**Six-rotor crop-spraying drone**

**Who needs it**
- Small farms and spraying contractors with plots, terraces and orchards that a tractor can't reach. One person carries it, fills it and flies it.

**Volume**
- 250 a year.

**Performance**
- Carries and sprays 7 litres of liquid.
- At least 1.5 l/min through flat-fan nozzles.
- Ten minutes in the air on one pack, with a full tank at take-off.
- Full thrust of 82 N per rotor, and at least twice the take-off weight in all.

**Size and mass**
- 9.7 kg without pack and propellers; under 25 kg at take-off.
- Propeller tips at least 50 mm apart, and all within a 2.1 m circle.
- For transport, with propellers off: within 650 × 650 mm and 700 mm high, packed by hand without tools.

**Must fit the operator's own**
- Propellers: 23 inch, on a 4 mm spigot with four M3 screws on an 18 mm circle.
- Battery: 12 cells, 44.4 V, 16 Ah, up to 190 × 152 × 100 mm, 4 kg.
- Hose fittings: G1/4 at the tank's outlet.

**Safety and use**
- Stands a 3 g landing with a full tank and some sideways drift.
- Anything that moves for transport must show plainly when it isn't secured for flight, and have no loose parts to lose.
- An electrical fault in one motor's circuit must leave the others powered.
- Draining the tank and cleaning its filter take no tools.
- Works in spray mist, dust and sun, among farm chemicals. Electronics stay dry when splashed.

**Our shop**
- A general light-engineering shop for metal and plastics, with outside suppliers for moulding, casting, forging, finishing, rubber and electronics. Carbon laminate isn't available to us.

The designer's answer:

**What lift and landing ask for**

The 9.7 kg airframe, 7 kg of liquid, a 4 kg pack and propellers come to about 21 kg. I size for 22 kg. Hover is then 22 × 9.81 / 6 = 36 N per rotor, and full thrust is 6 × 82 = 492 N.

A 3 g landing brings 22 × 9.81 × 3 = 647 N, or 162 N a leg if all four share it. These two cases, lift on the arms and landing on the legs, size the frame.

**Where the rotors go, and how they pack away**

Six rotors on a circle stand as far from each other as from the centre. A 23 inch propeller is 584 mm across, so 50 mm between tips needs a radius of at least 634 mm. I take 650 mm: a 66 mm gap and a swept circle of 1,884 mm.

The arms have to fold. With hinges 205 mm from the centre, 445 mm of arm lies outside each. Swung flat along the hub's sides, the rotors would still lie about 386 mm out, 772 mm across, and each arm would hit its neighbour's hinge. Folded down, each arm's outermost point is its propeller spigot, 290.5 mm from the centre: 581 mm across.

This fixes the height of the hub. The fold axis is 544.5 mm above the floor and the motor box reaches 487 mm from it, which leaves 57 mm under the folded arm.

**A hub of two plates**

Lift gives 82 N × 0.445 m = 36.5 N m at each hinge. A single 4 mm plate would take that in bending over a 48 mm tab: 36,500 / 128 mm³ = 285 MPa, which is too much. Two plates 38 mm apart turn it into a push and a pull of about 0.9 kN.

The lower plate is 4 mm because the legs bend it too; the upper is 2 mm. Both are 6061-T6, laser cut, chamfered and anodised. Carbon would save about 0.7 kg of their 1.7 kg, but we can't get it. Laminate side walls, sealant, foam seals and split grommets close the box, and the floor has drain holes.

**A hinge that lift holds shut**

A lock above the hinge that carried the flight moment would see about 36.5 / 0.0275 = 1.3 kN with every change of throttle. I put the hinge pin 15.5 mm below the tube's axis instead, so that lift presses the socket's flat heel against the fork's back wall. Even if the contact centres no higher than the tube's axis, the pin sees 36.5 / 0.0155 = 2.4 kN, or 42 MPa in double shear on 5.96 mm. Bending governs: with the load spread evenly along the fork's cheeks and the socket, it is 1,180 N × 12.1 mm / 20.8 mm³ = 686 MPa, so the pin's 420 steel must be hardened, to a yield of at least 1,000 MPa.

The lock screw then carries only the arm's droop, about 3.4 N m. Its cone draws up an arm that hangs slightly low. Behind its hole the socket's crown slopes away at 20 degrees, so a screw that misses pushes the arm down, where it shows. Six turns free the arm, and a spring pin keeps the screw captive. When the screw is home, the skirt of its head hides a band of red heat-shrink tube round the boss. Rubber washers brake the fold. I estimate 2.1 N m of friction, so a hand must still lower the arm.

**Arms that carry their own wiring**

The tube is 25 × 1.2 mm 6061. At the socket's mouth it sees 82 × 0.398 = 32.6 N m on 510 mm³: 64 MPa. A 20 × 1.2 tube would be strong enough, but half as stiff, and its 17.6 mm bore leaves no room for a power plug in a bush.

Two power leads and a signal lead run inside, loosely twisted. Five turns give 46 mm of slack, and the fold takes up to 2 × 15.5 = 31 mm. Short screws pin the tube from each side and leave the bore free. The speed controller sits on the motor box's aluminium lid, which cools it.

**Motors and current**

The motors are bought outrunners of 170 rpm per volt, driving the propellers directly. At 54 A they give 54 × 60 / (2π × 170) = 3 N m. Hover takes about 1 N m, so full thrust takes 82 / 36 = 2.3 N m, above the rated 1.6, and is for seconds only.

Ideal hover power is 270 W a rotor; at 58% overall efficiency the six draw 2.8 kW, or 63 A. The peak is 326 A with the pump, inside the battery plug's 350 A. That plug is also the isolator. The power board gives each motor its own 60 A fuse.

**Tank and battery between the legs**

Both loads lie on the centre line, so the balance hardly shifts as the tank empties. The pack hangs under the hub between four fences, on two straps. It goes in from the side between the legs, and passes 24 mm above the tank.

The tank is rotationally moulded HDPE with a 3 mm wall. It is hollow, with ears and a low sump, and 250 a year suits that process better than a blow mould. Its main body encloses 8.3 litres outside; with bulges and spout I estimate 8.4 litres inside. The spout's roof lies 12 mm below the tank's, which traps about 0.6 litres of air, so some 7.8 litres go in. The filler is centred 5 mm ahead of the hub's front edge, with 139 mm of height between its rim and the plate, or 85 mm at the back, where the battery's plug hangs. Turned necks are spin-welded in.

**Two nozzles without a boom**

A separate boom would need its own folds. Instead, a tongue on each rear motor box's lid carries a nozzle in the rotor's downwash, 602 mm from the other. Both fans are turned 10 degrees, so the sheets pass each other. Two 110-02 tips give 1.7 l/min at 3.5 bar. The bought diaphragm pump reaches that pressure, and gives 5 l/min unloaded.

**Legs and skids**

The legs are 18 × 1.2 mm tubes splayed 17 degrees. In the 3 g landing each sees 162 × 0.145 = 23.4 N m at its socket's mouth: 94 MPa. The plate above takes 26 N m per leg. If that spreads each way over 60 mm, the 4 mm plate sees 81 MPa, where 3 mm would see 144. Foam sleeves on the skids soften the contact.

**How the pieces are made**

Forks, sockets, boxes, tees and clamps are milled from 6061. At 1,000 to 1,500 of each a year they need no dies, and their slit seats and angled faces come from a few setups. Tubes are sawn and drilled in jigs. Pins, screws, necks and caps are turned.

**Assembly and service**

Forks, spacers, leg sockets and fences go on the lower plate first, then the electronics, legs and skids. Arms are built on the bench, pushed into their forks and pinned. The walls and top plate close the hub. The tank comes last with its pump, on four screws, one sealed plug and two push-in nozzle hoses, so it comes off with the hub shut.

To drain it: shut the cock, release the hose, swivel the elbow over a can and open the cock. The outlet cap and strainer then unscrew by hand.

**Check against the brief**

Two needs are missed, the airframe's weight and a mark that shows when the folding mast isn't secured, and the model has no cure for either yet.

- *Tank, 7 litres:* met by the estimated 7.8 litres.
- *Flow, 1.5 l/min:* 1.7 by tip rating; to be tested.
- *Ten minutes in the air:* 63 A takes 10.5 of 16 Ah; to be tested.
- *Thrust:* 492 N against 221 N of weight, 2.2 times; to be tested on the operator's propellers.
- *Airframe, 9.7 kg:* missed. Hub 3.0, avionics 0.2, arms 2.5, motors 2.9, landing gear 1.1, tank 0.9 and spray gear 0.5 make about 11.1 kg. The metal plates are the largest single cause. Carbon alone would save 0.7 kg and wouldn't close the gap of 1.4 kg: will the buyer accept that weight?
- *Take-off under 25 kg:* met, about 22.5 kg. That is 2% above the 22 kg I size for, and adds 2% to the landing's stresses and 3% to the hover current, which changes no verdict.
- *Tips and circle:* met, 66 mm and 1,884 mm.
- *Packed size:* met, 581 × 580 × 604 mm, without tools.
- *Operator's propellers, pack and G1/4 fittings:* met, by a 4 mm spigot with four M3 threads on 18 mm, 194 × 156 mm between the fences, and a G1/4 thread in the outlet cap.
- *3 g landing:* not shown yet, and to be drop-tested on two legs. The lower plate beside the leg sockets and the legs' tubes are the weak spots. At 3 mm I estimate 140 to 170 MPa with drift, against a yield of 240. That would hold only while all four legs share the load: if drift brings two down first and they take it all, the stress doubles and a 3 mm plate bends. At 4 mm it sees 2 × 170 × (3/4)² = 191 MPa, for about 0.3 kg more. With the same drift the legs' tubes reach 2 × 94 × 170/144 = 222 MPa, or 227 at 22.5 kg. That is only 5% under the yield, on an estimated drift, so the tubes need a thicker wall or a firmer sum before that test.
- *Unsecured parts show, nothing loose:* met for the arms. The screws are captive, and one that misses its hole leaves the arm drooping. A screw left part way out would show only by its raised head, so each head has a skirt that hides a red band on the boss only when the screw is home. Seen from the side, one turn out bares 0.7 mm of red, and six turns bare all 4.6 mm. The skirt makes the head 17.5 mm wide. The folding mast has no loose parts either, but nothing marks one that stands short of its upright click: its hinge needs such a mark.
- *Motor fault:* met for power, by separate fuses; flight on five rotors is to be tested.
- *Draining and filter:* met, by hand.
- *Splashing:* to be tested. The hub drains but isn't watertight.
- *Mist, dust, sun and chemicals:* open. The polyurethane hoses, silicone gaskets and acetal cock must be soaked in the operator's chemicals, the tank's HDPE needs a UV-stabilised grade, and the open motors a run in mist and dust.

No stay holds a half-folded arm, and one let go can drop on a hand. Stronger washers would hold up an unlocked arm as if it were secured, so each arm carries a label instead that says to hold it before its lock is freed. The hazard remains: a catch part-way down, where the droop already shows, would cure it but isn't in the model. Does the buyer want it?

One trade-off remains: the dose is read from the pump's speed, without a flow meter.

design.py (build123d, millimetres) builds the pieces and their assembly, and ends with product, the parts list, where each made piece names the folder of its shop programs. Its other words: bodies: what moves as one, the first standing still; joins: how the copies of a body hold; joints: a tree, each at 0 in the pose drawn; stops: copies that meet at the end of a range; cables: drawn only; order: each copy with the way it comes from, and how far; show: about six seconds of the product at work; carries: the load of its use; yearly: how many are made in a year; spec: the ratings, loads, sizes and flows of such a product; drives: what moves each axis; tools: tool points with their payload; balances: it walks, flies, swims or balances. Part 1 of 3:

FILE: design.py
"""Six-rotor crop sprayer: a closed plate hub, six arms that fold down, and a 7 litre tank between four legs.

 Propellers and flight battery are the operator's: their seats, cradle and plug are here."""

import functools
import math

from build123d import *


# ---------------------------------------------------------------- layout
ROTOR_R = 650  # centre to each rotor
ARM_Z = 560  # floor to the arms' axes
ARM_ANGLES = range(0, 360, 60)
PIVOT_R, PIVOT_Z = 205, -15.5  # fold axis: from the centre, and from the arm's axis
FOLD = 90
CLEAR_M3, CLEAR_M4, CLOSE_M3 = 3.4, 4.5, 3.1  # a close hole clocks a tube on its screw
LEAD_IN, EASE = 0.5, 0.3  # chamfers at the mouth of each seat, and of small holes
TUBE_PLAY, SKID_PLAY = 0.1, 0.2  # of a slit seat over its drawn tube before it is clamped, and of a tee on its skid

# ---------------------------------------------------------------- hub
HUB_APOTHEM, HUB_FLAT, HUB_GAP = 177, 124, 38
TOP_T, BOTTOM_T, WALL_T = 2, 4, 2
PLATE_EDGE = 0.3  # rims and mortises are broken on both faces, for the hand and to lead the walls in
TAB_R, TAB_W, TAB_CORNER, TAB_BLEND = 195, 48, 6, 20  # the top plate's tab over each fork, which passes the lock screw's head
WALL_R, WALL_L = 173.5, 151.4
TENON_AT, TENON_W, TENON_ROOT = 45, 12, 1.2
MORTISE_L, MORTISE_W = 17, 2.2
SEAL_L, SEAL_W, SEAL_T, SEAL_SET = 150, 4, 2, 1.3  # foam between each wall and the top plate
SPACER_R, SPACER_D, SPACER_THREAD, DRAIN_BESIDE = 166, 6, 8, 20  # a drain hole lies beside each spacer
GROMMET_RIM, GROMMET_LIP, GROMMET_BARB, GROMMET_SLIT = 2.5, 2, 0.8, 0.2  # they open at their slits, and close round leads that have their plugs on
BATTERY_WAY, BATTERY_WAY_D, REAR_WAY, REAR_WAY_D, WAY_PITCH = (0, -146), 26, (-5, 148), 22, 10  # two-hole grommets in the bottom plate
LIDAR_AT, LIDAR_WINDOW, LIDAR_SCREWS, MOUNT_THREAD = (148, -54), (12, 22), 30, 8

# ---------------------------------------------------------------- battery cradle under the hub
BAY_X, BAY_Y = 194, 156  # between the four fences, for a pack of 190 x 152 and up to 100 high
FENCE_L, FENCE_H, FENCE_FLANGE, FENCE_T, FENCE_BEND, FENCE_CORNER, FENCE_SCREW = 126, 25, 18, 1.5, 1.5, 3, 12
STRAP_X, STRAP_W, STRAP_T, STRAP_SLOT, STRAP_SLOT_Z = 45, 20, 1.5, (24, 3), -9.5
CUSHION_X, CUSHION_SIZE = 75, (30, 150, 12)  # the straps draw the pack up against two cushions

# ---------------------------------------------------------------- compass mast: it lies folded behind the hub, and is raised to fly
MAST_AT, MAST_TONGUE_W, MAST_TONGUE_END = (-43, 208), 30, 222
MAST_FOOT, MAST_AXIS_Z, MAST_KNUCKLE, MAST_PIN, MAST_PLAY = (24, 24, 14), 8, 8, 3, 0.06
MAST_SCREWS = [(-8, -7), (-8, 7)]
MAST_L, MAST_D, MAST_TOP_D, MAST_TOP_T = 100, 5, 28, 3

# ---------------------------------------------------------------- clamp sleeves: a slit keel with screws across it
KEEL_W, KEEL_BLEND = 11, 5.5
SLIT_W, SLIT_SAW, SLIT_PAST = 1.2, 50, 1.5  # the slit runs out on the saw's radius
BOLT_BACK = 16  # the screws or the cross bolt that pin a tube, from its end

# ---------------------------------------------------------------- arm root; x runs from the pivot
ARM_D, ARM_WALL, ARM_L = 25, 1.2, 376
SLEEVE_D, SLEEVE_W = 29, 28  # over the round, and over the root's two flats
SLEEVE_LANDS, LAND_W = 32, 7  # a short screw in each land pins the tube, and leaves its bore free for the leads
EAR_Z, EAR_R = -20.5, 3.5
HEEL, HEEL_CORNER = 6, 7  # pivot to the two stop faces
SOCKET_ROOT, SOCKET_MOUTH, SOCKET_FLOOR = 10, 47, 10
CROWN_FALL = 20  # behind the lock's hole, so that a screw that misses the hole pushes the arm down
GUSSET_END, BELLY_Z, BELLY_BLEND = 32, -15, 3.5
CABLE_BORE, BUSH_WALL, BUSH_L, BUSH_GRIP = 20, 1.2, 3, 0.6  # a rubber bush lines each mouth, and an XT60 plug passes through it
POWER_LEAD_D, SIGNAL_LEAD_D, ARM_LEADS_R, SEAL_BUSH_L, SEAL_GRIP = 4, 2.5, 3, 6, 1.4  # a split bush in the fork's back seals and holds the three leads
PIN_HOLE, PIN_D, PIN_THREAD = 6, 5.96, 6.2  # the threads end inside the cheeks, so the pin is solid where it bends
WASHER_T, WASHER_SET = 1.5, 1.2  # friction washers on the socket's flats, squeezed by the fork's cheeks, brake an arm that is let go
FORK_W, FORK_BACK, FORK_BORE = 41, -28, 24
FORK_GAP = SLEEVE_W + 2 * WASHER_SET
ARCH_RISE, BRIDGE_Z, BRIDGE_CORNER = 0.6, 21, 6
STOP_BACK, STOP_DROP = -11, 10  # the stop wall reaches down past the bottom plate's edge, for the folded arm
BOTTOM_TAB_R = PIVOT_R + STOP_BACK - 0.3
PIN_L, PIN_BOSS = 46, 10
FORK_SCREWS, FORK_THREAD = [(x, y) for x in (-24.5, -16) for y in (-15.5, 15.5)], 8
LOCK_BOSS_D, LOCK_SEAT, LOCK_HEAD_D, LOCK_HEAD_H = 10, 34, 17.5, 4
LOCK_SKIRT_BORE, LOCK_SKIRT_H, LOCK_BAND_H, LOCK_BAND_T = 15.5, 5.2, 4.6, 0.4  # the head's skirt hides a red band when the screw is home, and ends above the spring pin
LOCK_M, LOCK_PITCH, LOCK_TURNS = 6, 1, 6  # turns that free the arm
LOCK_HOLE, LOCK_TIP_D, LOCK_L, LOCK_TIP_L = 5, 4.8, 25, 5.8
LOCK_POINT_D, LOCK_FUNNEL_D, LOCK_CONE = 2.2, 7, 30  # the cone finds the funnel with the arm 4 degrees low, and draws it up
LOCK_WAIST_D, LOCK_WAIST_L = 4.7, 13
KEEPER_D, KEEPER_L, KEEPER_WALL, KEEPER_Y, KEEPER_Z = 1.5, 8, 0.3, 3.2, 27.7  # a spring pin beside the waist stops the screw when the arm is free
KEEPER_CORNER = 0.5  # the boss is square on the spring pin's side, so that its drill starts and ends on a flat
RING_BORE, RING_CORD, RING_SEAT_D, RING_SEAT_H = 4.5, 1.5, 7.1, 7.5  # an O-ring on the waist, squeezed by a fifth, keeps the screw from shaking loose
LABEL_X, LABEL_L, LABEL_T = 100, 60, 0.2  # on the tube's top, between the hose's ties

# ---------------------------------------------------------------- motor box; x runs from the rotor's axis
BOX_IN, BOX_CORNER_X, BOX_OUT, BOX_W, BOX_CORNER = -60, 36, 42, 52, 2
BOX_TOP, BOX_BOTTOM, LID_T = 18, -19, 2
BOX_WALL, BOX_ROOF, BOX_END, BOX_NARROW, POCKET_R = 2, 3, 5, 33, 5.5
BOX_WIDE = (-47, 26)  # the pocket's wide stretch, between the corner posts
LID_SCREWS, LID_THREAD = [(x, y) for x in (-52, 31) for y in (-21, 21)], 8
COLLAR_MOUTH, COLLAR_EAR_L = -94, 14
COLLAR_FLOOR = PIVOT_R + SOCKET_FLOOR + ARM_L - ROTOR_R
COLLAR_SCREW = COLLAR_MOUTH + COLLAR_EAR_L / 2
LID_DRAINS, LID_DRAIN_D = [(-49, 0), (33, 0)], 4  # at both ends, for the arm level and folded
MOTOR_PCD = 35  # motor base: four M4 on a circle of 35
PHASE_R, PHASE_HOLE, PHASE_LEAD_D, PHASE_LEADS_R = 27, 11, 3, 2  # way of the three phase leads, on the side away from their plugs
ESC_X, ESC_SIZE = (-42, 10), (32, 14)
ESC_Z = BOX_BOTTOM + ESC_SIZE[1] / 2
PHASE_PLUGS, BULLET_D, BULLET_L, BULLET_OUT = (0, 7, -7), 3.5, 7, 5  # they pass through the roof's hole, and are plugged with the lid hanging on their loop

# ---------------------------------------------------------------- motor; z runs from its base
BELL_D, BELL_Z, BELL_TOP, BELL_WALL = 80, 11, 37, 2
CAP_RIM, CAP_TOP, SEAT_D, SEAT_H = 40, 42.5, 24, 1.5
PROP_PCD, SPIGOT_D, SPIGOT_TOP = 18, 4, 52  # propeller seat: spigot of 4, four M3 on a circle of 18
BASE_D, BASE_RIM_D, BASE_H, BASE_VENTS = 68, 76, 10, 24
STATOR_D, STATOR_Z, STACK, TEETH, POLES, AIR_GAP = 71.6, 15, 18, 24, 28, 0.5
TOWER_D, SHAFT_D, BEARING_D, BEARING_W, BEARING_RACE = 27, 10, 22, 6, 13.8  # 6900 bearings
BEARING_Z = (3, 29)

# ---------------------------------------------------------------- landing gear
SPLAY, LEG_Y = 17, 102
LEG_D, LEG_WALL, LEG_L = 18, 1.2, 522
SKID_X, SKID_D, SKID_WALL, SKID_L = 266, 16, 1.5, 580
FOAM_D, FOAM_BORE, FOAM_L = 38, 14.5, 170
SKID_Z = FOAM_D / 2
COLLAR_D, COLLAR_W, COLLAR_KEEL, COLLAR_EAR = 24, 23, 20, -16.5  # all three fittings on a leg
TEE_HALF, TEE_CORNER, TEE_FLOOR, TEE_MOUTH, TEE_SCREW = 12, 6, 10, 32, 26
TEE_PLAY = 0.05  # the tee's short sleeve holds its leg by grip alone, so its seat is close and its slit runs down to the block
FOOT_H, FOOT_W, FOOT_OUT, FOOT_PITCH, FOOT_THREAD = 16, 32, 16, 22, 8  # the leg socket's block
FOOT_MOUTH, FOOT_SCREWS = 48, (34, 43)
CLAMP_Z, CLAMP_T, CLAMP_TAB_W, CLAMP_PAD = 398, 9, 14, 7
HUB_UNDER = ARM_Z - HUB_GAP / 2 - BOTTOM_T
SIN, COS = math.sin(math.radians(SPLAY)), math.cos(math.radians(SPLAY))
LEG_RUN = (HUB_UNDER - SKID_Z) / COS  # skid's axis to the hub, along the leg
LEG_TOP_X = SKID_X - LEG_RUN * SIN
FOOT_FLOOR = LEG_RUN - TEE_FLOOR - LEG_L
CLAMP_RUN = (CLAMP_Z - SKID_Z) / COS

# ---------------------------------------------------------------- tank; z runs from its sump
TANK_Z, TANK_WALL, BODY_EDGE, TANK_EDGE, TANK_BLEND = 209, 3, 8, 6, 3
TANK_W, TANK_L, TANK_TOP, TANK_CREASE, SUMP = 210, 280, 179, 77, (96, 90)
WING_L, WING_SIDE = 80, [(80, 54), (146, 105), (146, 144)]
SPOUT_W, SPOUT_CORNER, SPOUT_TOP, SPOUT_TIP = 84, 25, 167, -224
SPOUT_SIDE = [(-120, SPOUT_TOP), (SPOUT_TIP, SPOUT_TOP), (SPOUT_TIP, 145), (-120, 105)]
GROOVE_X, GROOVE_D, GROOVE_DEPTH, GROOVE_FRONT = 46, 18, 6, -130  # they stiffen the top
EAR_X, EAR_OUT, EAR_W, EAR_TOP, EAR_T, EAR_WASHER_T = 118, 136, 37, 172, 15, 1
EAR_HOLE, LIMITER_BORE = 7, 5.4  # a steel sleeve in each ear takes the screw's preload
PAD_W, PAD_Y, PAD_Z, PAD_H = 88, (30, 152), 12, 99  # the pump's pad
FILLER_Y, FILLER_M, FILLER_H, FILLER_BORE = -182, 68, 22, 56
OUTLET_M, OUTLET_H, OUTLET_BORE = 52, 14, 40
FILLER_FLANGE, OUTLET_FLANGE, NECK_FLANGE_T, NECK_PILOT = 72, 60, 1.5, 2  # both necks are spin-welded into the tank
NECK_RELIEF, NECK_CORE, NECK_LEAD, NECK_FUNNEL = 3, 2, 1.5, 3  # a narrow land is left, so that a hand can squeeze the gasket
FILLER_PITCH, OUTLET_PITCH, GASKET_T, GASKET_SET = 3, 2, 2, 1.75  # gaskets of 40 Shore A
FILLER_CAP_D, FILLER_CAP_H, FILLER_CAP_T = 77, 25, 3.4
VENT_D, UMBRELLA_D, RELIEF_D, RELIEF_HOLES = 4, 12, 1.5, [(-4, 0), (4, 0)]
OUTLET_CAP_D, OUTLET_CAP_H, OUTLET_CAP_T = 62, 20, 7
CAP_EDGE, CAP_RELIEF, CAP_UNDERCUT = 1.5, 3, 0.3  # the thread's relief holds the gasket
FLUTE_D, FLUTE_DEPTH, FLUTE_LAND, FILLER_FLUTES, OUTLET_FLUTES = 4, 0.7, 7, 36, 30  # a grip for wet gloves
FILLER_GASKET_D = FILLER_M + 2 * CAP_UNDERCUT + 0.6
PORT_D, PORT_PITCH = 13.16, 1.337  # G1/4
INSERT_D, INSERT_L, INSERT_HOLE = 5, 8, 9.5
INSERT_FLANGE_D, INSERT_FLANGE_T = 8, 1  # the pump's feet bear on the inserts' flanges, which keep the screws' preload off the tank

# ---------------------------------------------------------------- spray gear
PUMP_Y, PUMP_FEET_X, PUMP_FEET_Y, PUMP_FOOT_T = 161, (26, 66), 29, 3  # its ports lie behind the tank, its motor points forward
PUMP_FOOT_HOLE, PUMP_WASHER_T = 5.5, 0.8  # M4 screws on washers have 1.5 of room, for the scatter of the tank's moulded insert holes
PUMP_HEAD, PUMP_CRANK, PUMP_END, PUMP_W, PUMP_H, PUMP_PORTS = -22, 46, 101, 46, 52, 76
BYPASS_D, BYPASS_L = 14, 8  # the pump's own valve: at 4 bar it opens from outlet to inlet
INSERTS = [(y, PUMP_Y - x) for x in PUMP_FEET_X for y in (-PUMP_FEET_Y, PUMP_FEET_Y)]
PUMP_Z = TANK_Z + PAD_Z - INSERT_FLANGE_T
ELBOW_D, ELBOW_H, ELBOW_REACH, ELBOW_STOP = 17, 8.5, 23.5, 5
COCK_ANGLE, COCK_Y, COCK_PORT, COCK_D, COCK_BODY, COCK_BORE, COCK_PLAY = 125, 20, 24, 11, 15, 7, 0.06
LEVER_X, LEVER_L, LEVER_W, LEVER_T = 10, 18, 5, 4
OUTLET_SEAT = TANK_Z - OUTLET_H - GASKET_SET - OUTLET_CAP_T
HOSE_Z = OUTLET_SEAT - ELBOW_H
HOSE_DROP = PUMP_Z - HOSE_Z
INLET_BARB, OUTLET_BARB, BARB_L = 8.5, 6.5, 11
SUCTION_D, HOSE_D, BRANCH_D, HOSE_WALL, CLIP_W = 10, 8, 6, 1, 5
SUCTION_BEND, PRESSURE_BEND, HOSE_TEE_X, HOSE_TEE_Z = 36, 24, 66, 229
PUMP_PLUG_X, PUMP_PLUG_Y, PUMP_PLUG_M, PUMP_PLUG_L, PUMP_PLUG_THREAD = 88, 24, 12, 30, 8  # M12 connector
BLEED_SEAT, BLEED_BOSS, BLEED_BORE, BLEED_L = 12, 23, 2.5, 13  # lets trapped air out, to prime the pump, and the pressure after work
SPRAY_ARMS = {1: 1, 2: -1}  # the two rear arms, and the side of each that carries its hose and nozzle
NOZZLE_X, NOZZLE_Y, NOZZLE_TONGUE_W, NOZZLE_BLEND, NOZZLE_HOLE = 25, 42, 22, 6, 12.3  # on a tongue of the box's lid, in the rotor's downwash
NOZZLE_D, NOZZLE_H, NOZZLE_PORT_Z, NOZZLE_M, NOZZLE_STEM, NOZZLE_CAP_H, NOZZLE_TIP = 18, 22, 11, 12, 10, 12, 18
FAN_TURN = 10  # both fans stand askew to the boom's line, so that their sheets pass each other
HOSE_LIE, ARM_TIES, LEG_TIES, TIE_W, TIE_T = 35, (90, 200, 310), (439, 479), 3.6, 1.2  # the hose lies behind and below its arm

# ---------------------------------------------------------------- electrics
FLOOR_Z = ARM_Z - HUB_GAP / 2
BOARD_APOTHEM, BOARD_T, BOARD_LIFT, BOARD_HOLE = 80, 2, 5, 3.2
BOARD_SCREWS = [(x, y) for x in (-24, 24) for y in (-24, 24)]
BOARD_TOP = FLOOR_Z + BOARD_LIFT + BOARD_T
BATTERY_PADS, BATTERY_HOLE = [(-11, -47), (11, -47)], 5.5
TERMINAL_W, TERMINAL_H, TERMINAL_M, TERMINAL_THREAD = 13, 11, 6, 9.5
LUG_W, LUG_T, LUG_HOLE, LUG_END, LUG_TUBE, LUG_BORE, LUG_BARREL = 12, 2, 6.4, 24, 7.5, 5.5, 11  # ring terminal 16 mm2, M6
LEAD_D, LEAD_H, LEAD_CLAMPS = 8.5, 22, [(x, -108) for x, _ in BATTERY_PADS]  # strain relief of the battery's leads
PUMP_LEAD_D, PUMP_LEAD_H, PUMP_LEAD_CLAMP = 5.5, 14, (0, 122)
DECK_LIFT, DECK_T, DECK_SIZE, STANDOFF_AF = 10, 2, (60, 76), 5.5
DAMPER_T, CONTROLLER_SIZE = 2, (40, 70, 12)
CONTROLLER_Z = BOARD_TOP + DECK_LIFT + DECK_T + DAMPER_T
SIGNAL_PLUG, SIGNAL_DEPTH, SIGNAL_SOCKET = (4, 5.5, 2.7), 3, (5.5, 6.75, 3.5)  # PicoBlade, 4 poles
PLUG_GRIP = 0.04  # of a plug in its socket, and of a hose in its port
XT60, XT30 = (15.6, 8.2, 7.5), (10.2, 5.2, 6)  # width, height, length of the nose
XT60_PINS, XT30_PINS = (7.65, 3.6, 2.7), (6.5, 2.5, 1.9)  # behind the shoulder, to each side, and their holes
PUMP_SOCKET, SUPPLY_SOCKET = 90, 210  # the board's sides for the pump and for the controller's supply
GNSS_D, GNSS_H, GNSS_LEAD_D, GNSS_LEAD_R = 46, 12, 3.5, 17
RADIO_AT, RADIO_SIZE = (-30, 118), (34, 22, 9)
AERIAL_AT, AERIAL_M, AERIAL_HOLE, AERIAL_STUD, AERIAL_L = (-50, 148), 6, 6.4, 8, 80  # it hangs under the hub, clear of the metal plates
PLUG_TOP, PLUG_L, PLUG_W, PLUG_HOOD, PLUG_T = 519, 36, 32, 18, 14

UP = (Align.CENTER, Align.CENTER, Align.MIN)
DOWN = (Align.CENTER, Align.CENTER, Align.MAX)


def toward(point, way, x_way=None):
    """The place of a piece whose z points along way."""
    return Location(Plane(origin=point, x_dir=x_way, z_dir=way))


def rod(d, start, end, mode=Mode.ADD):
    """A cylinder from one point to another, in the part being built."""
    run = Vector(end) - Vector(start)
    add(Solid.make_cylinder(d / 2, run.length, Plane(origin=start, z_dir=run)), mode=mode)


def bore(d, start, end):
    rod(d, start, end, Mode.SUBTRACT)


def lead_in(d, mouth, inward, size=LEAD_IN, angle=45):
    add(Solid.make_cone(d / 2 + size, d / 2, size / math.tan(math.radians(angle)), Plane(origin=mouth, z_dir=inward)), mode=Mode.SUBTRACT)


def turned(profile):
    """A solid turned about z from (radius, z) corners."""
    with BuildPart() as piece:
        with BuildSketch(Plane.XZ):
            Polygon(*profile, align=None)
        revolve(axis=Axis.Z)
    return piece.part


def corners_near(sketch, *points):
    return [sketch.vertices().sort_by_distance((*p, 0))[0] for p in points]


# ================================================================ hub
def polar(r, angle, across=0):
    a = math.radians(angle)
    return r * math.cos(a) - across * math.sin(a), r * math.sin(a) + across * math.cos(a)


def tangent(r, x, y):
    """Where a line from a point touches the circle about the origin, anticlockwise from the point."""
    return polar(r, math.degrees(math.atan2(y, x) + math.acos(r / math.hypot(x, y))))


PLATE_SCREWS = [polar(PIVOT_R + x, a, y) for a in ARM_ANGLES for x, y in FORK_SCREWS]
MORTISES = [(a + 30, along) for a in ARM_ANGLES for along in (-TENON_AT, TENON_AT)]  # the wall's side, and the place along it
SPACERS = [polar(SPACER_R, a + 30) for a in ARM_ANGLES]
FOOT_HOLES = [(dx, dy) for dx in (-FOOT_PITCH / 2, FOOT_PITCH / 2) for dy in (-FOOT_PITCH / 2, FOOT_PITCH / 2)]
LEG_SCREWS = [(sx * LEG_TOP_X + dx, sy * LEG_Y + dy) for sx in (1, -1) for sy in (-1, 1) for dx, dy in FOOT_HOLES]
LIDAR_HOLES = [(LIDAR_AT[0], LIDAR_AT[1] + s * LIDAR_SCREWS / 2) for s in (-1, 1)]
TOP_HOLES = PLATE_SCREWS + SPACERS
MOUNT_HOLES = LIDAR_HOLES + LEAD_CLAMPS + [PUMP_LEAD_CLAMP]
MAST_HOLES = [(MAST_AT[0] + x, MAST_AT[1] + y) for x, y in MAST_SCREWS]
FENCE_SIDES = [(0, BAY_Y / 2), (180, BAY_Y / 2), (90, BAY_X / 2), (270, BAY_X / 2)]  # rear, front, left, right
FENCE_HOLES = [polar(out + FENCE_SCREW, a + 90, x) for a, out in FENCE_SIDES for x in (-STRAP_X, STRAP_X)]
HUB_DRAINS = [polar(SPACER_R, a + 30, DRAIN_BESIDE) for a in ARM_ANGLES]
BOTTOM_HOLES = TOP_HOLES + LEG_SCREWS + BOARD_SCREWS + MOUNT_HOLES + MAST_HOLES + FENCE_HOLES + HUB_DRAINS


@functools.cache
def plate_outline(tab_r):
    tabs = [polar(tab_r, a, s * TAB_W / 2) for a in ARM_ANGLES for s in (-1, 1)]
    flares = [polar(HUB_APOTHEM, a + 30, s * HUB_FLAT / 2) for a in ARM_ANGLES for s in (-1, 1)]
    with BuildSketch() as plate:
        Polygon(*sorted(tabs + flares, key=lambda p: math.atan2(p[1], p[0])), align=None)
        fillet(corners_near(plate, *tabs), TAB_CORNER)
        fillet(corners_near(plate, *flares), TAB_BLEND)
    return plate.sketch


def top_outline():
    with BuildSketch() as plate:
        add(plate_outline(TAB_R))
        with Locations(*TOP_HOLES):
            Circle(CLEAR_M3 / 2, mode=Mode.SUBTRACT)
    return plate.sketch


def rims(plate, slots=()):
    """The edges round a plate's two faces, and round its slots at the given places."""
    under, *_, upper = plate.faces().sort_by(Axis.Z)
    wires = [wire for face in (under, upper) for wire in (face.outer_wire(), *[face.inner_wires().sort_by_distance((*at, 0))[0] for at in slots])]
    return [edge for wire in wires for edge in wire.edges()]


def make_top_plate():
    with BuildPart() as plate:
        extrude(top_outline(), TOP_T, dir=(0, 0, 1))
        chamfer(rims(plate), PLATE_EDGE)
    return plate.part


def bottom_outline():
    with BuildSketch() as plate:
        add(plate_outline(BOTTOM_TAB_R))
        with Locations((MAST_AT[0], MAST_TONGUE_END)):  # the mast's seat
            RectangleRounded(MAST_TONGUE_W, MAST_TONGUE_END - HUB_APOTHEM + TAB_BLEND, TAB_CORNER, align=(Align.CENTER, Align.MAX))
        fillet(corners_near(plate, (MAST_AT[0] + MAST_TONGUE_W / 2, HUB_APOTHEM)), TAB_CORNER)
        with Locations(*[Location(polar(WALL_R, a, along), a) for a, along in MORTISES]):
            SlotOverall(MORTISE_L, MORTISE_W, rotation=90, mode=Mode.SUBTRACT)
        for at, d in ((BATTERY_WAY, BATTERY_WAY_D), (REAR_WAY, REAR_WAY_D), (AERIAL_AT, AERIAL_HOLE)):
            with Locations(at):
                Circle(d / 2, mode=Mode.SUBTRACT)
        with Locations(LIDAR_AT):
            RectangleRounded(*LIDAR_WINDOW, 3, mode=Mode.SUBTRACT)
        with Locations(*BOTTOM_HOLES):
            Circle(CLEAR_M3 / 2, mode=Mode.SUBTRACT)
    return plate.sketch


def make_bottom_plate():
    with BuildPart() as plate:
        extrude(bottom_outline(), BOTTOM_T, dir=(0, 0, 1))
        chamfer(rims(plate, [polar(WALL_R, *at) for at in MORTISES]), PLATE_EDGE)
    return plate.part


def wall_outline():
    """It stands on y = 0, with two tenons in the bottom plate."""
    with BuildSketch() as wall:
        Rectangle(WALL_L, HUB_GAP - SEAL_SET, align=(Align.CENTER, Align.MIN))
        with Locations((-TENON_AT, 0), (TENON_AT, 0)):
            Rectangle(TENON_W, BOTTOM_T, align=(Align.CENTER, Align.MAX))
        fillet([v for v in wall.vertices() if abs(v.X) < WALL_L / 2 - 1 and abs(v.Y) < 1], TENON_ROOT)
    return wall.sketch


def make_side_wall():
    with BuildPart() as wall:
        extrude(wall_outline(), WALL_T)
    return wall.part


def tapped_bar(d, length, thread, depth):
    """A round bar along z, tapped from both ends."""
    with BuildPart() as bar:
        Cylinder(d / 2, length, align=UP)
        chamfer(bar.edges().filter_by(GeomType.CIRCLE), 0.3)
        bore(thread, (0, 0, 0), (0, 0, depth))
        bore(thread, (0, 0, length), (0, 0, length - depth))
    return bar.part


def make_hub_spacer():
    return tapped_bar(SPACER_D, HUB_GAP, 3, SPACER_THREAD)


def make_battery_fence():
    """Its flange lies under the plate at z = 0 and points away from the pack, which it faces at y = 0."""
    with BuildPart() as fence:
        with BuildSketch(Plane.YZ) as section:
            Polygon((0, 0), (0, -FENCE_H), (FENCE_T, -FENCE_H), (FENCE_T, -FENCE_T), (FENCE_FLANGE, -FENCE_T), (FENCE_FLANGE, 0), align=None)
            fillet(corners_near(section, (0, 0)), FENCE_BEND + FENCE_T)
            fillet(corners_near(section, (FENCE_T, -FENCE_T)), FENCE_BEND)
        extrude(amount=FENCE_L / 2, both=True)
        fillet(fence.edges().filter_by(Axis.Y).group_by(Axis.Z)[0] + fence.edges().filter_by(Axis.Z).group_by(Axis.Y)[-1], FENCE_CORNER)
        with BuildSketch(Plane.XZ):
            with Locations((-STRAP_X, STRAP_SLOT_Z), (STRAP_X, STRAP_SLOT_Z)):
                SlotOverall(*STRAP_SLOT)
        extrude(amount=FENCE_T, both=True, mode=Mode.SUBTRACT)
        for x in (-STRAP_X, STRAP_X):
            bore(CLEAR_M3, (x, FENCE_SCREW, 0), (x, FENCE_SCREW, -FENCE_T))
    return fence.part


def make_battery_strap():
    length, top = BAY_Y + 2 * FENCE_T, STRAP_SLOT_Z - STRAP_SLOT[1] / 2
    with BuildPart() as strap:
        with BuildSketch(Plane.YZ):
            with Locations((0, (top - FENCE_H) / 2)):
                RectangleRounded(length + 2 * STRAP_T, top + FENCE_H + 2 * STRAP_T, STRAP_T)
                Rectangle(length, top + FENCE_H, mode=Mode.SUBTRACT)
        extrude(amount=STRAP_W / 2, both=True)
        with Locations((0, 0, -FENCE_H - STRAP_T)):
            Box(STRAP_W + 6, 12, 3, align=DOWN)  # buckle
    return strap.part


def make_mast_foot():
    """The slot's floor stops the folded mast, and its back wall the raised one."""
    half = MAST_KNUCKLE / 2
    with BuildPart() as foot:
        add(block(*MAST_FOOT))
        with Locations((-half, 0, MAST_AXIS_Z - half)):
            Box(MAST_FOOT[0], MAST_KNUCKLE + MAST_PLAY, MAST_FOOT[2], align=(Align.MIN, Align.CENTER, Align.MIN), mode=Mode.SUBTRACT)
        rod(MAST_PIN, (0, -MAST_KNUCKLE, MAST_AXIS_Z), (0, MAST_KNUCKLE, MAST_AXIS_Z))
        for x, y in MAST_SCREWS:
            bore(3, (x, y, 0), (x, y, MOUNT_THREAD))
    return foot.part


def make_mast():
    """It lies along x from its pivot."""
    with BuildPart() as mast:
        with BuildSketch(Plane.XZ):
            Circle(MAST_KNUCKLE / 2)
            Rectangle(2 * MAST_KNUCKLE, MAST_KNUCKLE, align=(Align.MIN, Align.CENTER))
            Circle((MAST_PIN + MAST_PLAY) / 2, mode=Mode.SUBTRACT)
        extrude(amount=MAST_KNUCKLE / 2, both=True)
        rod(MAST_D, (MAST_KNUCKLE, 0, 0), (MAST_L, 0, 0))
        rod(MAST_TOP_D, (MAST_L - MAST_TOP_T, 0, 0), (MAST_L, 0, 0))
    return mast.part


# ================================================================ clamp sleeves: along x, the keel toward -z
def sleeve_section(d, flats, keel):
    """Seen from the mouth, in y and z."""
    with BuildSketch() as section:
        Circle(d / 2)
        Rectangle(KEEL_W, keel, align=(Align.CENTER, Align.MAX))
        root = -math.sqrt(d**2 - KEEL_W**2) / 2
        fillet(corners_near(section, (-KEEL_W / 2, root), (KEEL_W / 2, root)), KEEL_BLEND)
        Rectangle(flats, 3 * keel, mode=Mode.INTERSECT)
    return section.sketch


def arm_sleeve(keel):
    """An arm's sleeve, which swells to a land on each side."""
    land = (SLEEVE_LANDS / 2, LAND_W / 2)
    quarter = [land, tangent(SLEEVE_D / 2, *land)]
    half = quarter + [(-y, z) for y, z in quarter[::-1]]
    with BuildSketch() as section:
        add(sleeve_section(SLEEVE_D, SLEEVE_LANDS, keel))
        Polygon(*half, *[(-y, -z) for y, z in half], align=None)
    return section.sketch


def saw_z(tube):
    """Height of the slitting saw's axis."""
    return -(tube / 2 - SLIT_PAST + SLIT_SAW / 2)


def clamp_features(tube, floor, mouth, slit_end, screws, screw_z, play=TUBE_PLAY):
    """The tube's seat, the slit, and clamp screws that pass the +y ear and are tapped in the other."""
    inward = math.copysign(1, floor - mouth)
    bore(tube + play, (mouth, 0, 0), (floor, 0, 0))
    lead_in(tube + play, (mouth, 0, 0), (inward, 0, 0))
    add(saw_cut(mouth - inward * SLIT_SAW, slit_end, saw_z(tube)), mode=Mode.SUBTRACT)
    for x in screws:
        bore(3, (x, 0, screw_z), (x, -KEEL_W, screw_z))
        bore(CLEAR_M3, (x, 0, screw_z), (x, KEEL_W, screw_z))


def saw_cut(start, end, z):
    with BuildPart(mode=Mode.PRIVATE) as cut:
        with BuildSketch(Plane.XZ):
            with Locations(((start + end) / 2, z)):
                SlotCenterToCenter(abs(end - start), SLIT_SAW)
        extrude(amount=SLIT_W / 2, both=True)
    return cut.part


def cross_hole(d, x, z=0):
    bore(d, (x, -BOX_W, z), (x, BOX_W, z))


def tube(d, wall, length, holes, hole_d=CLOSE_M3):
    """A tube along x from 0, with cross holes along y."""
    with BuildPart() as piece:
        with BuildSketch(Plane.YZ):
            Circle(d / 2)
            Circle(d / 2 - wall, mode=Mode.SUBTRACT)
        extrude(amount=length)
        for x in holes:
            cross_hole(hole_d, x)
    return piece.part


# ================================================================ arm
ARM_KEEL = EAR_R - EAR_Z
ARM_HOLES = (BOLT_BACK, ARM_L - BOLT_BACK)
SOCKET_SCREW, SOCKET_BOLT, SOCKET_SLIT = SOCKET_MOUTH - EAR_R, SOCKET_FLOOR + BOLT_BACK, 38
COLLAR_BOLT, COLLAR_SLIT = COLLAR_FLOOR - BOLT_BACK, -79


def fork_side(top=BRIDGE_Z):
    """In x and z: the block between the plates, the cheek round the pivot, and the stop's lip with its gusset."""
    with BuildSketch() as side:
        with Locations((FORK_BACK, 0)):
            Rectangle(-FORK_BACK, HUB_GAP, align=(Align.MIN, Align.CENTER))
        with Locations((0, PIVOT_Z)):
            Circle(HEEL)
            Rectangle(2 * HEEL, top - PIVOT_Z, align=(Align.CENTER, Align.MIN))
            Polygon((0, 0), (STOP_BACK, 0), (STOP_BACK, -STOP_DROP), (-HEEL, -STOP_DROP), tangent(HEEL, -HEEL, -STOP_DROP), align=None)
    return side.sketch


def fork_arch(wider=0):
    """In y and z: the room for the socket."""
    with BuildSketch() as arch:
        with Locations((0, ARCH_RISE)):
            Circle(FORK_GAP / 2 + wider)
            Rectangle(FORK_GAP + 2 * wider, HUB_GAP, align=(Align.CENTER, Align.MAX))
    return arch.sketch


def bridge_front():
    """In y and z: the bridge, with its rounded shoulders."""
    with BuildSketch() as bridge:
        with Locations((0, BRIDGE_Z)):
            RectangleRounded(FORK_W, HUB_GAP, BRIDGE_CORNER, align=(Align.CENTER, Align.MAX))
    return bridge.sketch


def bridge_shoulders():
    """In y and z: what is taken off the bridge's two corners."""
    with BuildSketch() as corners:
        with Locations((0, BRIDGE_Z)):
            Rectangle(FORK_W, BRIDGE_CORNER, align=(Align.CENTER, Align.MAX))
        add(bridge_front(), mode=Mode.SUBTRACT)
    return corners.sketch


def lock_boss(grown=0):
    """In x and y: round, with two flats on the spring pin's side."""
    half = LOCK_BOSS_D / 2 + grown
    with BuildSketch() as boss:
        Circle(half)
        Rectangle(2 * half, half, align=(Align.CENTER, Align.MIN))
        fillet(corners_near(boss, *[(s * half, half) for s in (-1, 1)]), KEEPER_CORNER + grown)
    return boss.sketch


def make_lock_band():
    """It hugs the boss, from z = 0 up."""
    with BuildPart() as band:
        with BuildSketch():
            add(lock_boss(LOCK_BAND_T))
            add(lock_boss(), mode=Mode.SUBTRACT)
        extrude(amount=LOCK_BAND_H)
    return band.part


def make_root_fork():
    with BuildPart() as fork:
        extrude(Plane.XZ * fork_side(), FORK_W / 2, both=True)
        rod(PIN_BOSS, (0, -PIN_L / 2, PIVOT_Z), (0, PIN_L / 2, PIVOT_Z))
        extrude(Plane.XY.offset(BRIDGE_Z) * lock_boss(), LOCK_SEAT - BRIDGE_Z, dir=(0, 0, 1))
        extrude(Plane.YZ * fork_arch(), HEEL, both=True, mode=Mode.SUBTRACT)
        with Locations(toward((HEEL, 0, 0), (-1, 0, 0), (0, -1, 0))):  # lead-in for the friction washers
            add(extrude(fork_arch(LEAD_IN), LEAD_IN, taper=45, mode=Mode.PRIVATE), mode=Mode.SUBTRACT)
        extrude(Plane.YZ * bridge_shoulders(), HEEL, both=True, mode=Mode.SUBTRACT)
        bore(FORK_BORE, (FORK_BACK, 0, 0), (-HEEL, 0, 0))
        cross_hole(PIN_HOLE, 0, PIVOT_Z)
        bore(LOCK_M, (0, 0, LOCK_SEAT), (0, 0, 0))
        bore(RING_SEAT_D, (0, 0, LOCK_SEAT), (0, 0, LOCK_SEAT - RING_SEAT_H))
        lead_in(RING_SEAT_D, (0, 0, LOCK_SEAT), (0, 0, -1), EASE)
        bore(KEEPER_D, (-HEEL, KEEPER_Y, KEEPER_Z), (HEEL, KEEPER_Y, KEEPER_Z))
        for side in (-1, 1):
            lead_in(PIN_HOLE, (0, side * PIN_L / 2, PIVOT_Z), (0, -side, 0), EASE)
            for x, y in FORK_SCREWS:
                bore(3, (x, y, side * HUB_GAP / 2), (x, y, side * (HUB_GAP / 2 - FORK_THREAD)))
    return fork.part


def socket_root(keel):
    """In y and z: the end that lies in the fork."""
    with BuildSketch() as root:
        Circle(SLEEVE_D / 2)
        Rectangle(SLEEVE_D, keel, align=(Align.CENTER, Align.MAX))
        Rectangle(SLEEVE_W, 3 * keel, mode=Mode.INTERSECT)
    return root.sketch


def socket_side():
    """In x and z: the crown's slope, heel, gusset, belly and clamp ear."""
    low, ear = PIVOT_Z - HEEL, SOCKET_SCREW - EAR_R
    slope = [(x, SLEEVE_D / 2 + (x + LOCK_HOLE / 2) * math.tan(math.radians(CROWN_FALL))) for x in (0, -HEEL)]
    with BuildSketch() as side:
        Polygon(*slope, (-HEEL, low), (SOCKET_ROOT, low), (GUSSET_END, BELLY_Z), (ear, BELLY_Z), (ear, EAR_Z), (SOCKET_MOUTH, EAR_Z), (SOCKET_MOUTH, slope[0][1]), align=None)
        with Locations((SOCKET_SCREW, EAR_Z)):
            Circle(EAR_R)
        fillet(corners_near(side, (-HEEL, low)), HEEL_CORNER)
        fillet(corners_near(side, (ear, BELLY_Z), (GUSSET_END, BELLY_Z)), BELLY_BLEND)
    return side.sketch


def make_arm_socket():
    with BuildPart() as socket:
        extrude(Plane.YZ.offset(-HEEL) * socket_root(ARM_KEEL), HEEL + SOCKET_ROOT)
        extrude(Plane.YZ.offset(SOCKET_ROOT) * arm_sleeve(ARM_KEEL + 1), SOCKET_MOUTH - SOCKET_ROOT)
        extrude(Plane.XZ * socket_side(), SLEEVE_D, both=True, mode=Mode.INTERSECT)
        clamp_features(ARM_D, SOCKET_FLOOR, SOCKET_MOUTH, SOCKET_SLIT, [SOCKET_SCREW], EAR_Z)
        bore(CABLE_BORE, (-HEEL, 0, 0), (SOCKET_FLOOR, 0, 0))
        lead_in(CABLE_BORE, (-HEEL, 0, 0), (1, 0, 0))
        cross_hole(PIN_HOLE, 0, PIVOT_Z)
        cross_hole(3, SOCKET_BOLT)
        bore(LOCK_HOLE, (0, 0, SLEEVE_D), (0, 0, 0))
        lead_in(LOCK_HOLE, (0, 0, SLEEVE_D / 2), (0, 0, -1), (LOCK_FUNNEL_D - LOCK_HOLE) / 2, LOCK_CONE)
        for side in (-1, 1):
            lead_in(PIN_HOLE, (0, side * SLEEVE_W / 2, PIVOT_Z), (0, -side, 0), EASE)
    return socket.part


def make_pivot_pin():
    return tapped_bar(PIN_D, PIN_L, 4, PIN_THREAD)


LOCK_POINT_L = (LOCK_TIP_D - LOCK_POINT_D) / 2 / math.tan(math.radians(LOCK_CONE))


def make_lock_screw():
    """Its head seats on z = 0; the plain tip enters the socket's crown."""
    head, tip, waist = LOCK_HEAD_D / 2, LOCK_TIP_L - LOCK_L, LOCK_WAIST_D / 2
    step = (LOCK_M - LOCK_TIP_D) / 2
    return turned([
        (0, -LOCK_L), (LOCK_POINT_D / 2, -LOCK_L), (LOCK_TIP_D / 2, LOCK_POINT_L - LOCK_L), (LOCK_TIP_D / 2, tip), (LOCK_M / 2, tip + step),
        (LOCK_M / 2, -LOCK_WAIST_L), (waist, -LOCK_WAIST_L), (waist, 0),
        (LOCK_SKIRT_BORE / 2, 0), (LOCK_SKIRT_BORE / 2, -LOCK_SKIRT_H), (head - EASE, -LOCK_SKIRT_H), (head, EASE - LOCK_SKIRT_H), (head, LOCK_HEAD_H - EASE), (head - EASE, LOCK_HEAD_H), (0, LOCK_HEAD_H),
    ])


def make_lock_keeper():
    """A slotted spring pin, about the middle of its length."""
    with BuildPart() as pin:
        Cylinder(KEEPER_D / 2, KEEPER_L)
        Cylinder(KEEPER_D / 2 - KEEPER_WALL, KEEPER_L, mode=Mode.SUBTRACT)
        Box(KEEPER_D, 0.2, KEEPER_L, align=(Align.MIN, Align.CENTER, Align.CENTER), mode=Mode.SUBTRACT)
    return pin.part


def make_lock_ring():
    with BuildPart() as o_ring:
        Torus((RING_BORE + RING_CORD) / 2, RING_CORD / 2)
    return o_ring.part


def make_arm_tube():
    return tube(ARM_D, ARM_WALL, ARM_L, ARM_HOLES)


def make_arm_label():
    """It lies along x, on the upper half of the tube."""
    with BuildPart() as label:
        with BuildSketch(Plane.YZ):
            Circle(ARM_D / 2 + LABEL_T)
            Circle(ARM_D / 2, mode=Mode.SUBTRACT)
            Rectangle(2 * ARM_D, ARM_D, align=(Align.CENTER, Align.MIN), mode=Mode.INTERSECT)
        extrude(amount=LABEL_L)
    return label.part


MOTOR_SCREWS = [polar(MOTOR_PCD / 2, a) for a in (45, 135, 225, 315)]


def box_outline():
    with BuildSketch() as box:
        with BuildLine():
            Polyline((BOX_CORNER_X, BOX_W / 2), (BOX_IN, BOX_W / 2), (BOX_IN, -BOX_W / 2), (BOX_CORNER_X, -BOX_W / 2))
            ThreePointArc((BOX_CORNER_X, -BOX_W / 2), (BOX_OUT, 0), (BOX_CORNER_X, BOX_W / 2))
        make_face()
        fillet(box.vertices(), BOX_CORNER)
    return box.sketch


def box_pocket():
    start, end = BOX_IN + BOX_END, BOX_OUT - 2 * BOX_WALL
    with BuildSketch() as pocket:
        with Locations(((start + end) / 2, 0)):
            RectangleRounded(end - start, BOX_NARROW, POCKET_R)
        with Locations((sum(BOX_WIDE) / 2, 0)):
            RectangleRounded(BOX_WIDE[1] - BOX_WIDE[0], BOX_W - 2 * BOX_WALL, POCKET_R)
        fillet(corners_near(pocket, *[(x, y) for x in BOX_WIDE for y in (-BOX_NARROW / 2, BOX_NARROW / 2)]), 1.5)
    return pocket.sketch


def phase_way():
    with BuildSketch() as hole:
        with Locations((-PHASE_R, 0)):
            Circle(PHASE_HOLE / 2)
    return hole.sketch


def make_motor_box():
    with BuildPart() as box:
        extrude(Plane.YZ.offset(COLLAR_MOUTH) * arm_sleeve(ARM_KEEL), BOX_IN - COLLAR_MOUTH)
        with Locations((COLLAR_MOUTH + COLLAR_EAR_L, 0, BELLY_Z)):
            Box(BOX_W, BOX_W, ARM_KEEL, align=(Align.MIN, Align.CENTER, Align.MAX), mode=Mode.SUBTRACT)
        extrude(Plane.XY.offset(BOX_BOTTOM) * box_outline(), BOX_TOP - BOX_BOTTOM, dir=(0, 0, 1))
        extrude(Plane.XY.offset(BOX_BOTTOM) * box_pocket(), BOX_TOP - BOX_ROOF - BOX_BOTTOM, mode=Mode.SUBTRACT)
        clamp_features(ARM_D, COLLAR_FLOOR, COLLAR_MOUTH, COLLAR_SLIT, [COLLAR_SCREW], EAR_Z)
        bore(CABLE_BORE, (COLLAR_FLOOR, 0, 0), (BOX_IN + 2 * BOX_END, 0, 0))
        cross_hole(3, COLLAR_BOLT)
        with BuildSketch(Plane.XY.offset(BOX_TOP)):
            add(phase_way())
            with Locations(*MOTOR_SCREWS):
                Circle(CLEAR_M4 / 2)
        extrude(amount=-BOX_ROOF, mode=Mode.SUBTRACT)
        for x, y in LID_SCREWS:
            bore(3, (x, y, BOX_BOTTOM), (x, y, BOX_BOTTOM + LID_THREAD))
    return box.part


def lid_outline(nozzle=False):
    with BuildSketch() as lid:
        add(box_outline())
        if nozzle:
            with Locations((NOZZLE_X, NOZZLE_Y)):
                Circle(NOZZLE_TONGUE_W / 2)
                Rectangle(NOZZLE_TONGUE_W, NOZZLE_Y, align=(Align.CENTER, Align.MAX))
                Circle(NOZZLE_HOLE / 2, mode=Mode.SUBTRACT)
            fillet(corners_near(lid, (NOZZLE_X - NOZZLE_TONGUE_W / 2, BOX_W / 2)), NOZZLE_BLEND)
        with Locations(*LID_SCREWS):
            Circle(CLEAR_M3 / 2, mode=Mode.SUBTRACT)
        with Locations(*LID_DRAINS):
            Circle(LID_DRAIN_D / 2, mode=Mode.SUBTRACT)
    return lid.sketch


def make_box_lid():
    with BuildPart() as lid:
        extrude(lid_outline(), LID_T, dir=(0, 0, 1))
    return lid.part


def make_nozzle_lid():
    with BuildPart() as lid:
        extrude(lid_outline(nozzle=True), LID_T, dir=(0, 0, 1))
    return lid.part


# ================================================================ motor: one bought unit
def make_motor_base():
    floor, hub = 2, MOTOR_PCD / 2 + 4.5
    with BuildPart() as base:
        add(turned([
            (BEARING_D / 2, 0), (BASE_D / 2, 0), (BASE_D / 2, floor), (BASE_RIM_D / 2, BASE_H - 3), (BASE_RIM_D / 2, BASE_H), (BASE_RIM_D / 2 - 3, BASE_H),
            (BASE_D / 2 - 2, floor), (hub, floor), (hub, 7), (TOWER_D / 2, 7), (TOWER_D / 2, BEARING_Z[1] + BEARING_W), (BEARING_D / 2, BEARING_Z[1] + BEARING_W),
            (BEARING_D / 2, BEARING_Z[1]), (BEARING_D / 2 - 1.5, BEARING_Z[1]), (BEARING_D / 2 - 1.5, BEARING_Z[0] + BEARING_W), (BEARING_D / 2, BEARING_Z[0] + BEARING_W),
        ]))
        with Locations((0, 0, floor)), PolarLocations(BASE_RIM_D / 2, BASE_VENTS, 180 / BASE_VENTS):
            Box(14, 4.5, BASE_H, align=UP, mode=Mode.SUBTRACT)  # cooling air enters here
        extrude(phase_way(), floor, mode=Mode.SUBTRACT)
        for x, y in MOTOR_SCREWS:
            bore(4, (x, y, 0), (x, y, 7))
    return base.part


def make_motor_stator():
    with BuildPart() as stator:
        with BuildSketch(Plane.XY.offset(STATOR_Z)):
            Circle(STATOR_D / 2)
            Circle(STATOR_D / 2 - 1.3, mode=Mode.SUBTRACT)  # the teeth's shoes
            with PolarLocations(STATOR_D / 2, TEETH, 180 / TEETH):
                Rectangle(4, 2, mode=Mode.SUBTRACT)
            with PolarLocations(STATOR_D / 2 - 1, TEETH):
                Rectangle(12, 3, align=(Align.MAX, Align.CENTER))
            Circle(STATOR_D / 2 - 12)
            Circle(TOWER_D / 2, mode=Mode.SUBTRACT)
            with PolarLocations(18, 6):
                Circle(2.8, mode=Mode.SUBTRACT)
        extrude(amount=STACK)
    return stator.part


def make_motor_winding():
    with BuildPart() as winding:
        with Locations((0, 0, STATOR_Z + STACK / 2)), PolarLocations(STATOR_D / 2 - 6.5, TEETH):
            Box(9.5, 6, STACK + 4)
            Box(9.5, 3, STACK, mode=Mode.SUBTRACT)
        with BuildSketch(Plane.XY.offset(STATOR_Z - 2)):  # the links from coil to coil
            Circle(PHASE_R + 3)
            Circle(PHASE_R - 3, mode=Mode.SUBTRACT)
        extrude(amount=-1.5)
    return winding.part


def make_motor_bell():
    inner = STATOR_D / 2 + AIR_GAP
    with BuildPart() as bell:
        with BuildSketch(Plane.XY.offset(BELL_Z)):
            Circle(BELL_D / 2)
            Circle(BELL_D / 2 - BELL_WALL, mode=Mode.SUBTRACT)
        extrude(amount=BELL_TOP - BELL_Z)
        chamfer(bell.edges().group_by(Axis.Z)[0].sort_by(SortBy.RADIUS)[-1], 1)
        with Locations((0, 0, STATOR_Z)), PolarLocations(inner, POLES):
            Box(2, 6.5, STACK, align=(Align.MIN, Align.CENTER, Align.MIN))  # magnets
    return bell.part

def make_motor_cap():
    rim, hub = BELL_D / 2, BEARING_Z[1] + BEARING_W
    with BuildPart() as cap:
        add(turned([
            (SHAFT_D / 2, hub), (BEARING_RACE / 2, hub), (BEARING_RACE / 2, hub + 1), (SEAT_D / 2, hub + 1), (SEAT_D / 2 + 3, CAP_TOP - 2), (rim - BELL_WALL, CAP_RIM - 1.5),
            (rim - BELL_WALL, BELL_TOP), (rim, BELL_TOP), (rim, CAP_RIM - 1.5), (rim - 1.5, CAP_RIM), (SEAT_D / 2, CAP_TOP), (SHAFT_D / 2, CAP_TOP),
        ]))
        with Locations((0, 0, CAP_TOP)), PolarLocations(PROP_PCD / 2, 4):
            Cylinder(1.5, 5, align=DOWN, mode=Mode.SUBTRACT)
    return cap.part


def make_propeller_seat():
    with BuildPart() as seat:
        with BuildSketch(Plane.XY.offset(CAP_TOP)):
            Circle(SEAT_D / 2)
            Circle(SPIGOT_D / 2, mode=Mode.SUBTRACT)
            with PolarLocations(PROP_PCD / 2, 4):
                Circle(1.5, mode=Mode.SUBTRACT)
        extrude(amount=SEAT_H)
    return seat.part


def make_motor_shaft():
    r, clip = SHAFT_D / 2, BEARING_Z[0]
    return turned([(0, 0.5), (r, 0.5), (r, clip - 1.1), (r - 0.2, clip - 1.1), (r - 0.2, clip), (r, clip), (r, CAP_TOP), (SPIGOT_D / 2, CAP_TOP), (SPIGOT_D / 2, SPIGOT_TOP - 0.4), (SPIGOT_D / 2 - 0.4, SPIGOT_TOP), (0, SPIGOT_TOP)])


def annulus(outer, inner):
    with BuildSketch() as section:
        Circle(outer / 2)
        Circle(inner / 2, mode=Mode.SUBTRACT)
    return section.sketch


def ring(outer, inner, height):
    with BuildPart() as piece:
        extrude(annulus(outer, inner), height)
    return piece.part


def make_motor_circlip():
    with BuildPart() as clip:
        add(ring(BEARING_RACE, SHAFT_D - 0.4, 1))
        Box(SHAFT_D, 2, 4, align=(Align.MIN, Align.CENTER, Align.CENTER), mode=Mode.SUBTRACT)
    return clip.part


def make_speed_controller():
    length = ESC_X[1] - ESC_X[0]
    with BuildPart() as case:
        with BuildSketch():
            RectangleRounded(length, ESC_SIZE[0], 3)
        extrude(amount=ESC_SIZE[1])
        with Locations((0, 0, ESC_SIZE[1])), GridLocations(1, 4, 1, 7):
            Box(length - 10, 2, 2, align=DOWN, mode=Mode.SUBTRACT)  # fins
        for y in PHASE_PLUGS:
            bore(BULLET_D - PLUG_GRIP, (length / 2, y, ESC_SIZE[1] / 2), (length / 2 - BULLET_L, y, ESC_SIZE[1] / 2))
    return case.part


def make_phase_plug():
    r = BULLET_D / 2
    return turned([(0, -BULLET_L), (r - LEAD_IN, -BULLET_L), (r, LEAD_IN - BULLET_L), (r, 0), (r + 0.6, 0), (r + 0.6, BULLET_OUT), (0, BULLET_OUT)])


# ================================================================ landing gear
LEG_HOLES = (CLAMP_RUN - TEE_FLOOR, LEG_L - BOLT_BACK)  # they place and clock the tank clamp and the socket
SKID_HOLES = (SKID_L / 2 - LEG_Y, SKID_L / 2 + LEG_Y)
FOOT_BOLT, FOOT_SLIT, TEE_SLIT, CLAMP_SLIT = FOOT_FLOOR + BOLT_BACK, 39, 24, -SLIT_SAW / 2
FOOT_FACE = Plane(origin=(0, 0, 0), x_dir=(-SIN, 0, COS), z_dir=(-COS, 0, -SIN))  # lies on the bottom plate
TAB_IN, TAB_DOWN = SKID_X - CLAMP_RUN * SIN - EAR_X, CLAMP_Z - TANK_Z - EAR_TOP  # from the leg to the tank's ear
CLAMP_SEAT = Plane(origin=(TAB_IN * SIN - TAB_DOWN * COS, 0, TAB_IN * COS + TAB_DOWN * SIN), x_dir=(SIN, 0, COS), z_dir=(-COS, 0, SIN))
CLAMP_TIP = round(CLAMP_SEAT.origin.Z) + CLAMP_TAB_W / 2
CLAMP_STEP = CLAMP_TIP - CLAMP_TAB_W / 2 - CLAMP_PAD  # where the pad under the tab begins


def leg_collar():
    return sleeve_section(COLLAR_D, COLLAR_W, COLLAR_KEEL)


def make_leg():
    return tube(LEG_D, LEG_WALL, LEG_L, LEG_HOLES)


def make_skid():
    return tube(SKID_D, SKID_WALL, SKID_L, SKID_HOLES, CLEAR_M3)


def make_skid_sleeve():
    return ring(FOAM_D, FOAM_BORE, FOAM_L)


def foot_block():
    with BuildSketch() as block:
        with Locations((0, (FOOT_OUT - COLLAR_KEEL) / 2)):
            RectangleRounded(FOOT_W, FOOT_OUT + COLLAR_KEEL, 4)
    return block.sketch


def make_leg_socket():
    with BuildPart() as socket:
        extrude(Plane.YZ * foot_block(), FOOT_H, both=True)
        split(bisect_by=FOOT_FACE, keep=Keep.BOTTOM)
        extrude(Plane.YZ.offset(FOOT_H) * leg_collar(), FOOT_MOUTH - FOOT_H)
        clamp_features(LEG_D, FOOT_FLOOR, FOOT_MOUTH, FOOT_SLIT, FOOT_SCREWS, COLLAR_EAR)
        cross_hole(CLOSE_M3, FOOT_BOLT)
        with Locations(FOOT_FACE), Locations(*FOOT_HOLES):
            Cylinder(1.5, FOOT_THREAD, align=DOWN, mode=Mode.SUBTRACT)
    return socket.part


def tee_side():
    """In x and y: the block round the skid."""
    with BuildSketch() as side:
        Rectangle(2 * TEE_HALF, COLLAR_W)
        fillet(side.vertices().group_by(Axis.X)[0], TEE_CORNER)
    return side.sketch


def make_skid_tee():
    with BuildPart() as tee:
        extrude(tee_side(), TEE_HALF, both=True)
        extrude(Plane.YZ.offset(TEE_HALF) * leg_collar(), TEE_MOUTH - TEE_HALF)
        clamp_features(LEG_D, TEE_FLOOR, TEE_MOUTH, TEE_SLIT, [TEE_SCREW], COLLAR_EAR, TEE_PLAY)
        bore(SKID_D + SKID_PLAY, (0, 0, -TEE_HALF), (0, 0, TEE_HALF))
        lead_in(SKID_D + SKID_PLAY, (0, 0, -TEE_HALF), (0, 0, 1))
        cross_hole(CLEAR_M3, 0)
    return tee.part


def clamp_section():
    with BuildSketch() as section:
        add(leg_collar())
        with Locations((0, CLAMP_TIP / 2)):
            SlotOverall(CLAMP_TIP, CLAMP_TAB_W, rotation=90)
        root = math.sqrt(COLLAR_D**2 - CLAMP_TAB_W**2) / 2
        fillet(corners_near(section, (-CLAMP_TAB_W / 2, root), (CLAMP_TAB_W / 2, root)), KEEL_BLEND)
    return section.sketch


def make_tank_clamp():
    with BuildPart() as clamp:
        extrude(Plane.YZ.offset(CLAMP_T / 2) * clamp_section(), -2 * CLAMP_T)
        with Locations((-CLAMP_T / 2, 0, CLAMP_STEP)):
            Box(2 * CLAMP_T, BOX_W, 2 * CLAMP_TIP, align=(Align.MAX, Align.CENTER, Align.MAX), mode=Mode.SUBTRACT)
        with Locations(CLAMP_SEAT):
            Box(3 * CLAMP_PAD, 2 * CLAMP_TAB_W, 2 * CLAMP_T, align=UP, mode=Mode.SUBTRACT)  # level seat for the tank's ear
            Cylinder(2, 2 * CLAMP_T, align=DOWN, mode=Mode.SUBTRACT)
        clamp_features(LEG_D, -CLAMP_T / 2, CLAMP_T / 2, CLAMP_SLIT, [0], COLLAR_EAR)
        bore(3, (0, 0, 0), (0, COLLAR_W, 0))  # its locating screw enters the leg
    return clamp.part


# ================================================================ tank
EARS = [(sx * EAR_X, sy * LEG_Y) for sx in (1, -1) for sy in (-1, 1)]


@functools.cache
def tank_blocks():
    """Body, side bulges, filler spout, pump pad and ears, with sharp edges."""
    with BuildPart() as body:
        with BuildSketch():
            Rectangle(*SUMP)
        with BuildSketch(Plane.XY.offset(TANK_CREASE)):
            Rectangle(TANK_W, TANK_L)
        loft(ruled=True)
        with Locations((0, 0, TANK_CREASE)):
            Box(TANK_W, TANK_L, TANK_TOP - TANK_CREASE, align=UP)
    with BuildPart() as wings:
        with BuildSketch(Plane.XZ):
            Polygon(*WING_SIDE, *[(-x, z) for x, z in WING_SIDE[::-1]], align=None)
        extrude(amount=WING_L / 2, both=True)
    with BuildPart() as spout:
        with BuildSketch(Plane.YZ):
            Polygon(*SPOUT_SIDE, align=None)
        extrude(amount=SPOUT_W / 2, both=True)
        fillet(spout.edges().filter_by(Axis.Z).group_by(Axis.Y)[0], SPOUT_CORNER)
    with BuildPart() as pad:
        with Locations((0, sum(PAD_Y) / 2, PAD_Z)):
            Box(PAD_W, PAD_Y[1] - PAD_Y[0], PAD_H, align=UP)
    with BuildPart() as ears:
        with Locations((0, -LEG_Y, EAR_TOP), (0, LEG_Y, EAR_TOP)):
            Box(2 * EAR_OUT, EAR_W, EAR_T, align=DOWN)
    return body.part, wings.part, spout.part, pad.part, *ears.part.solids()
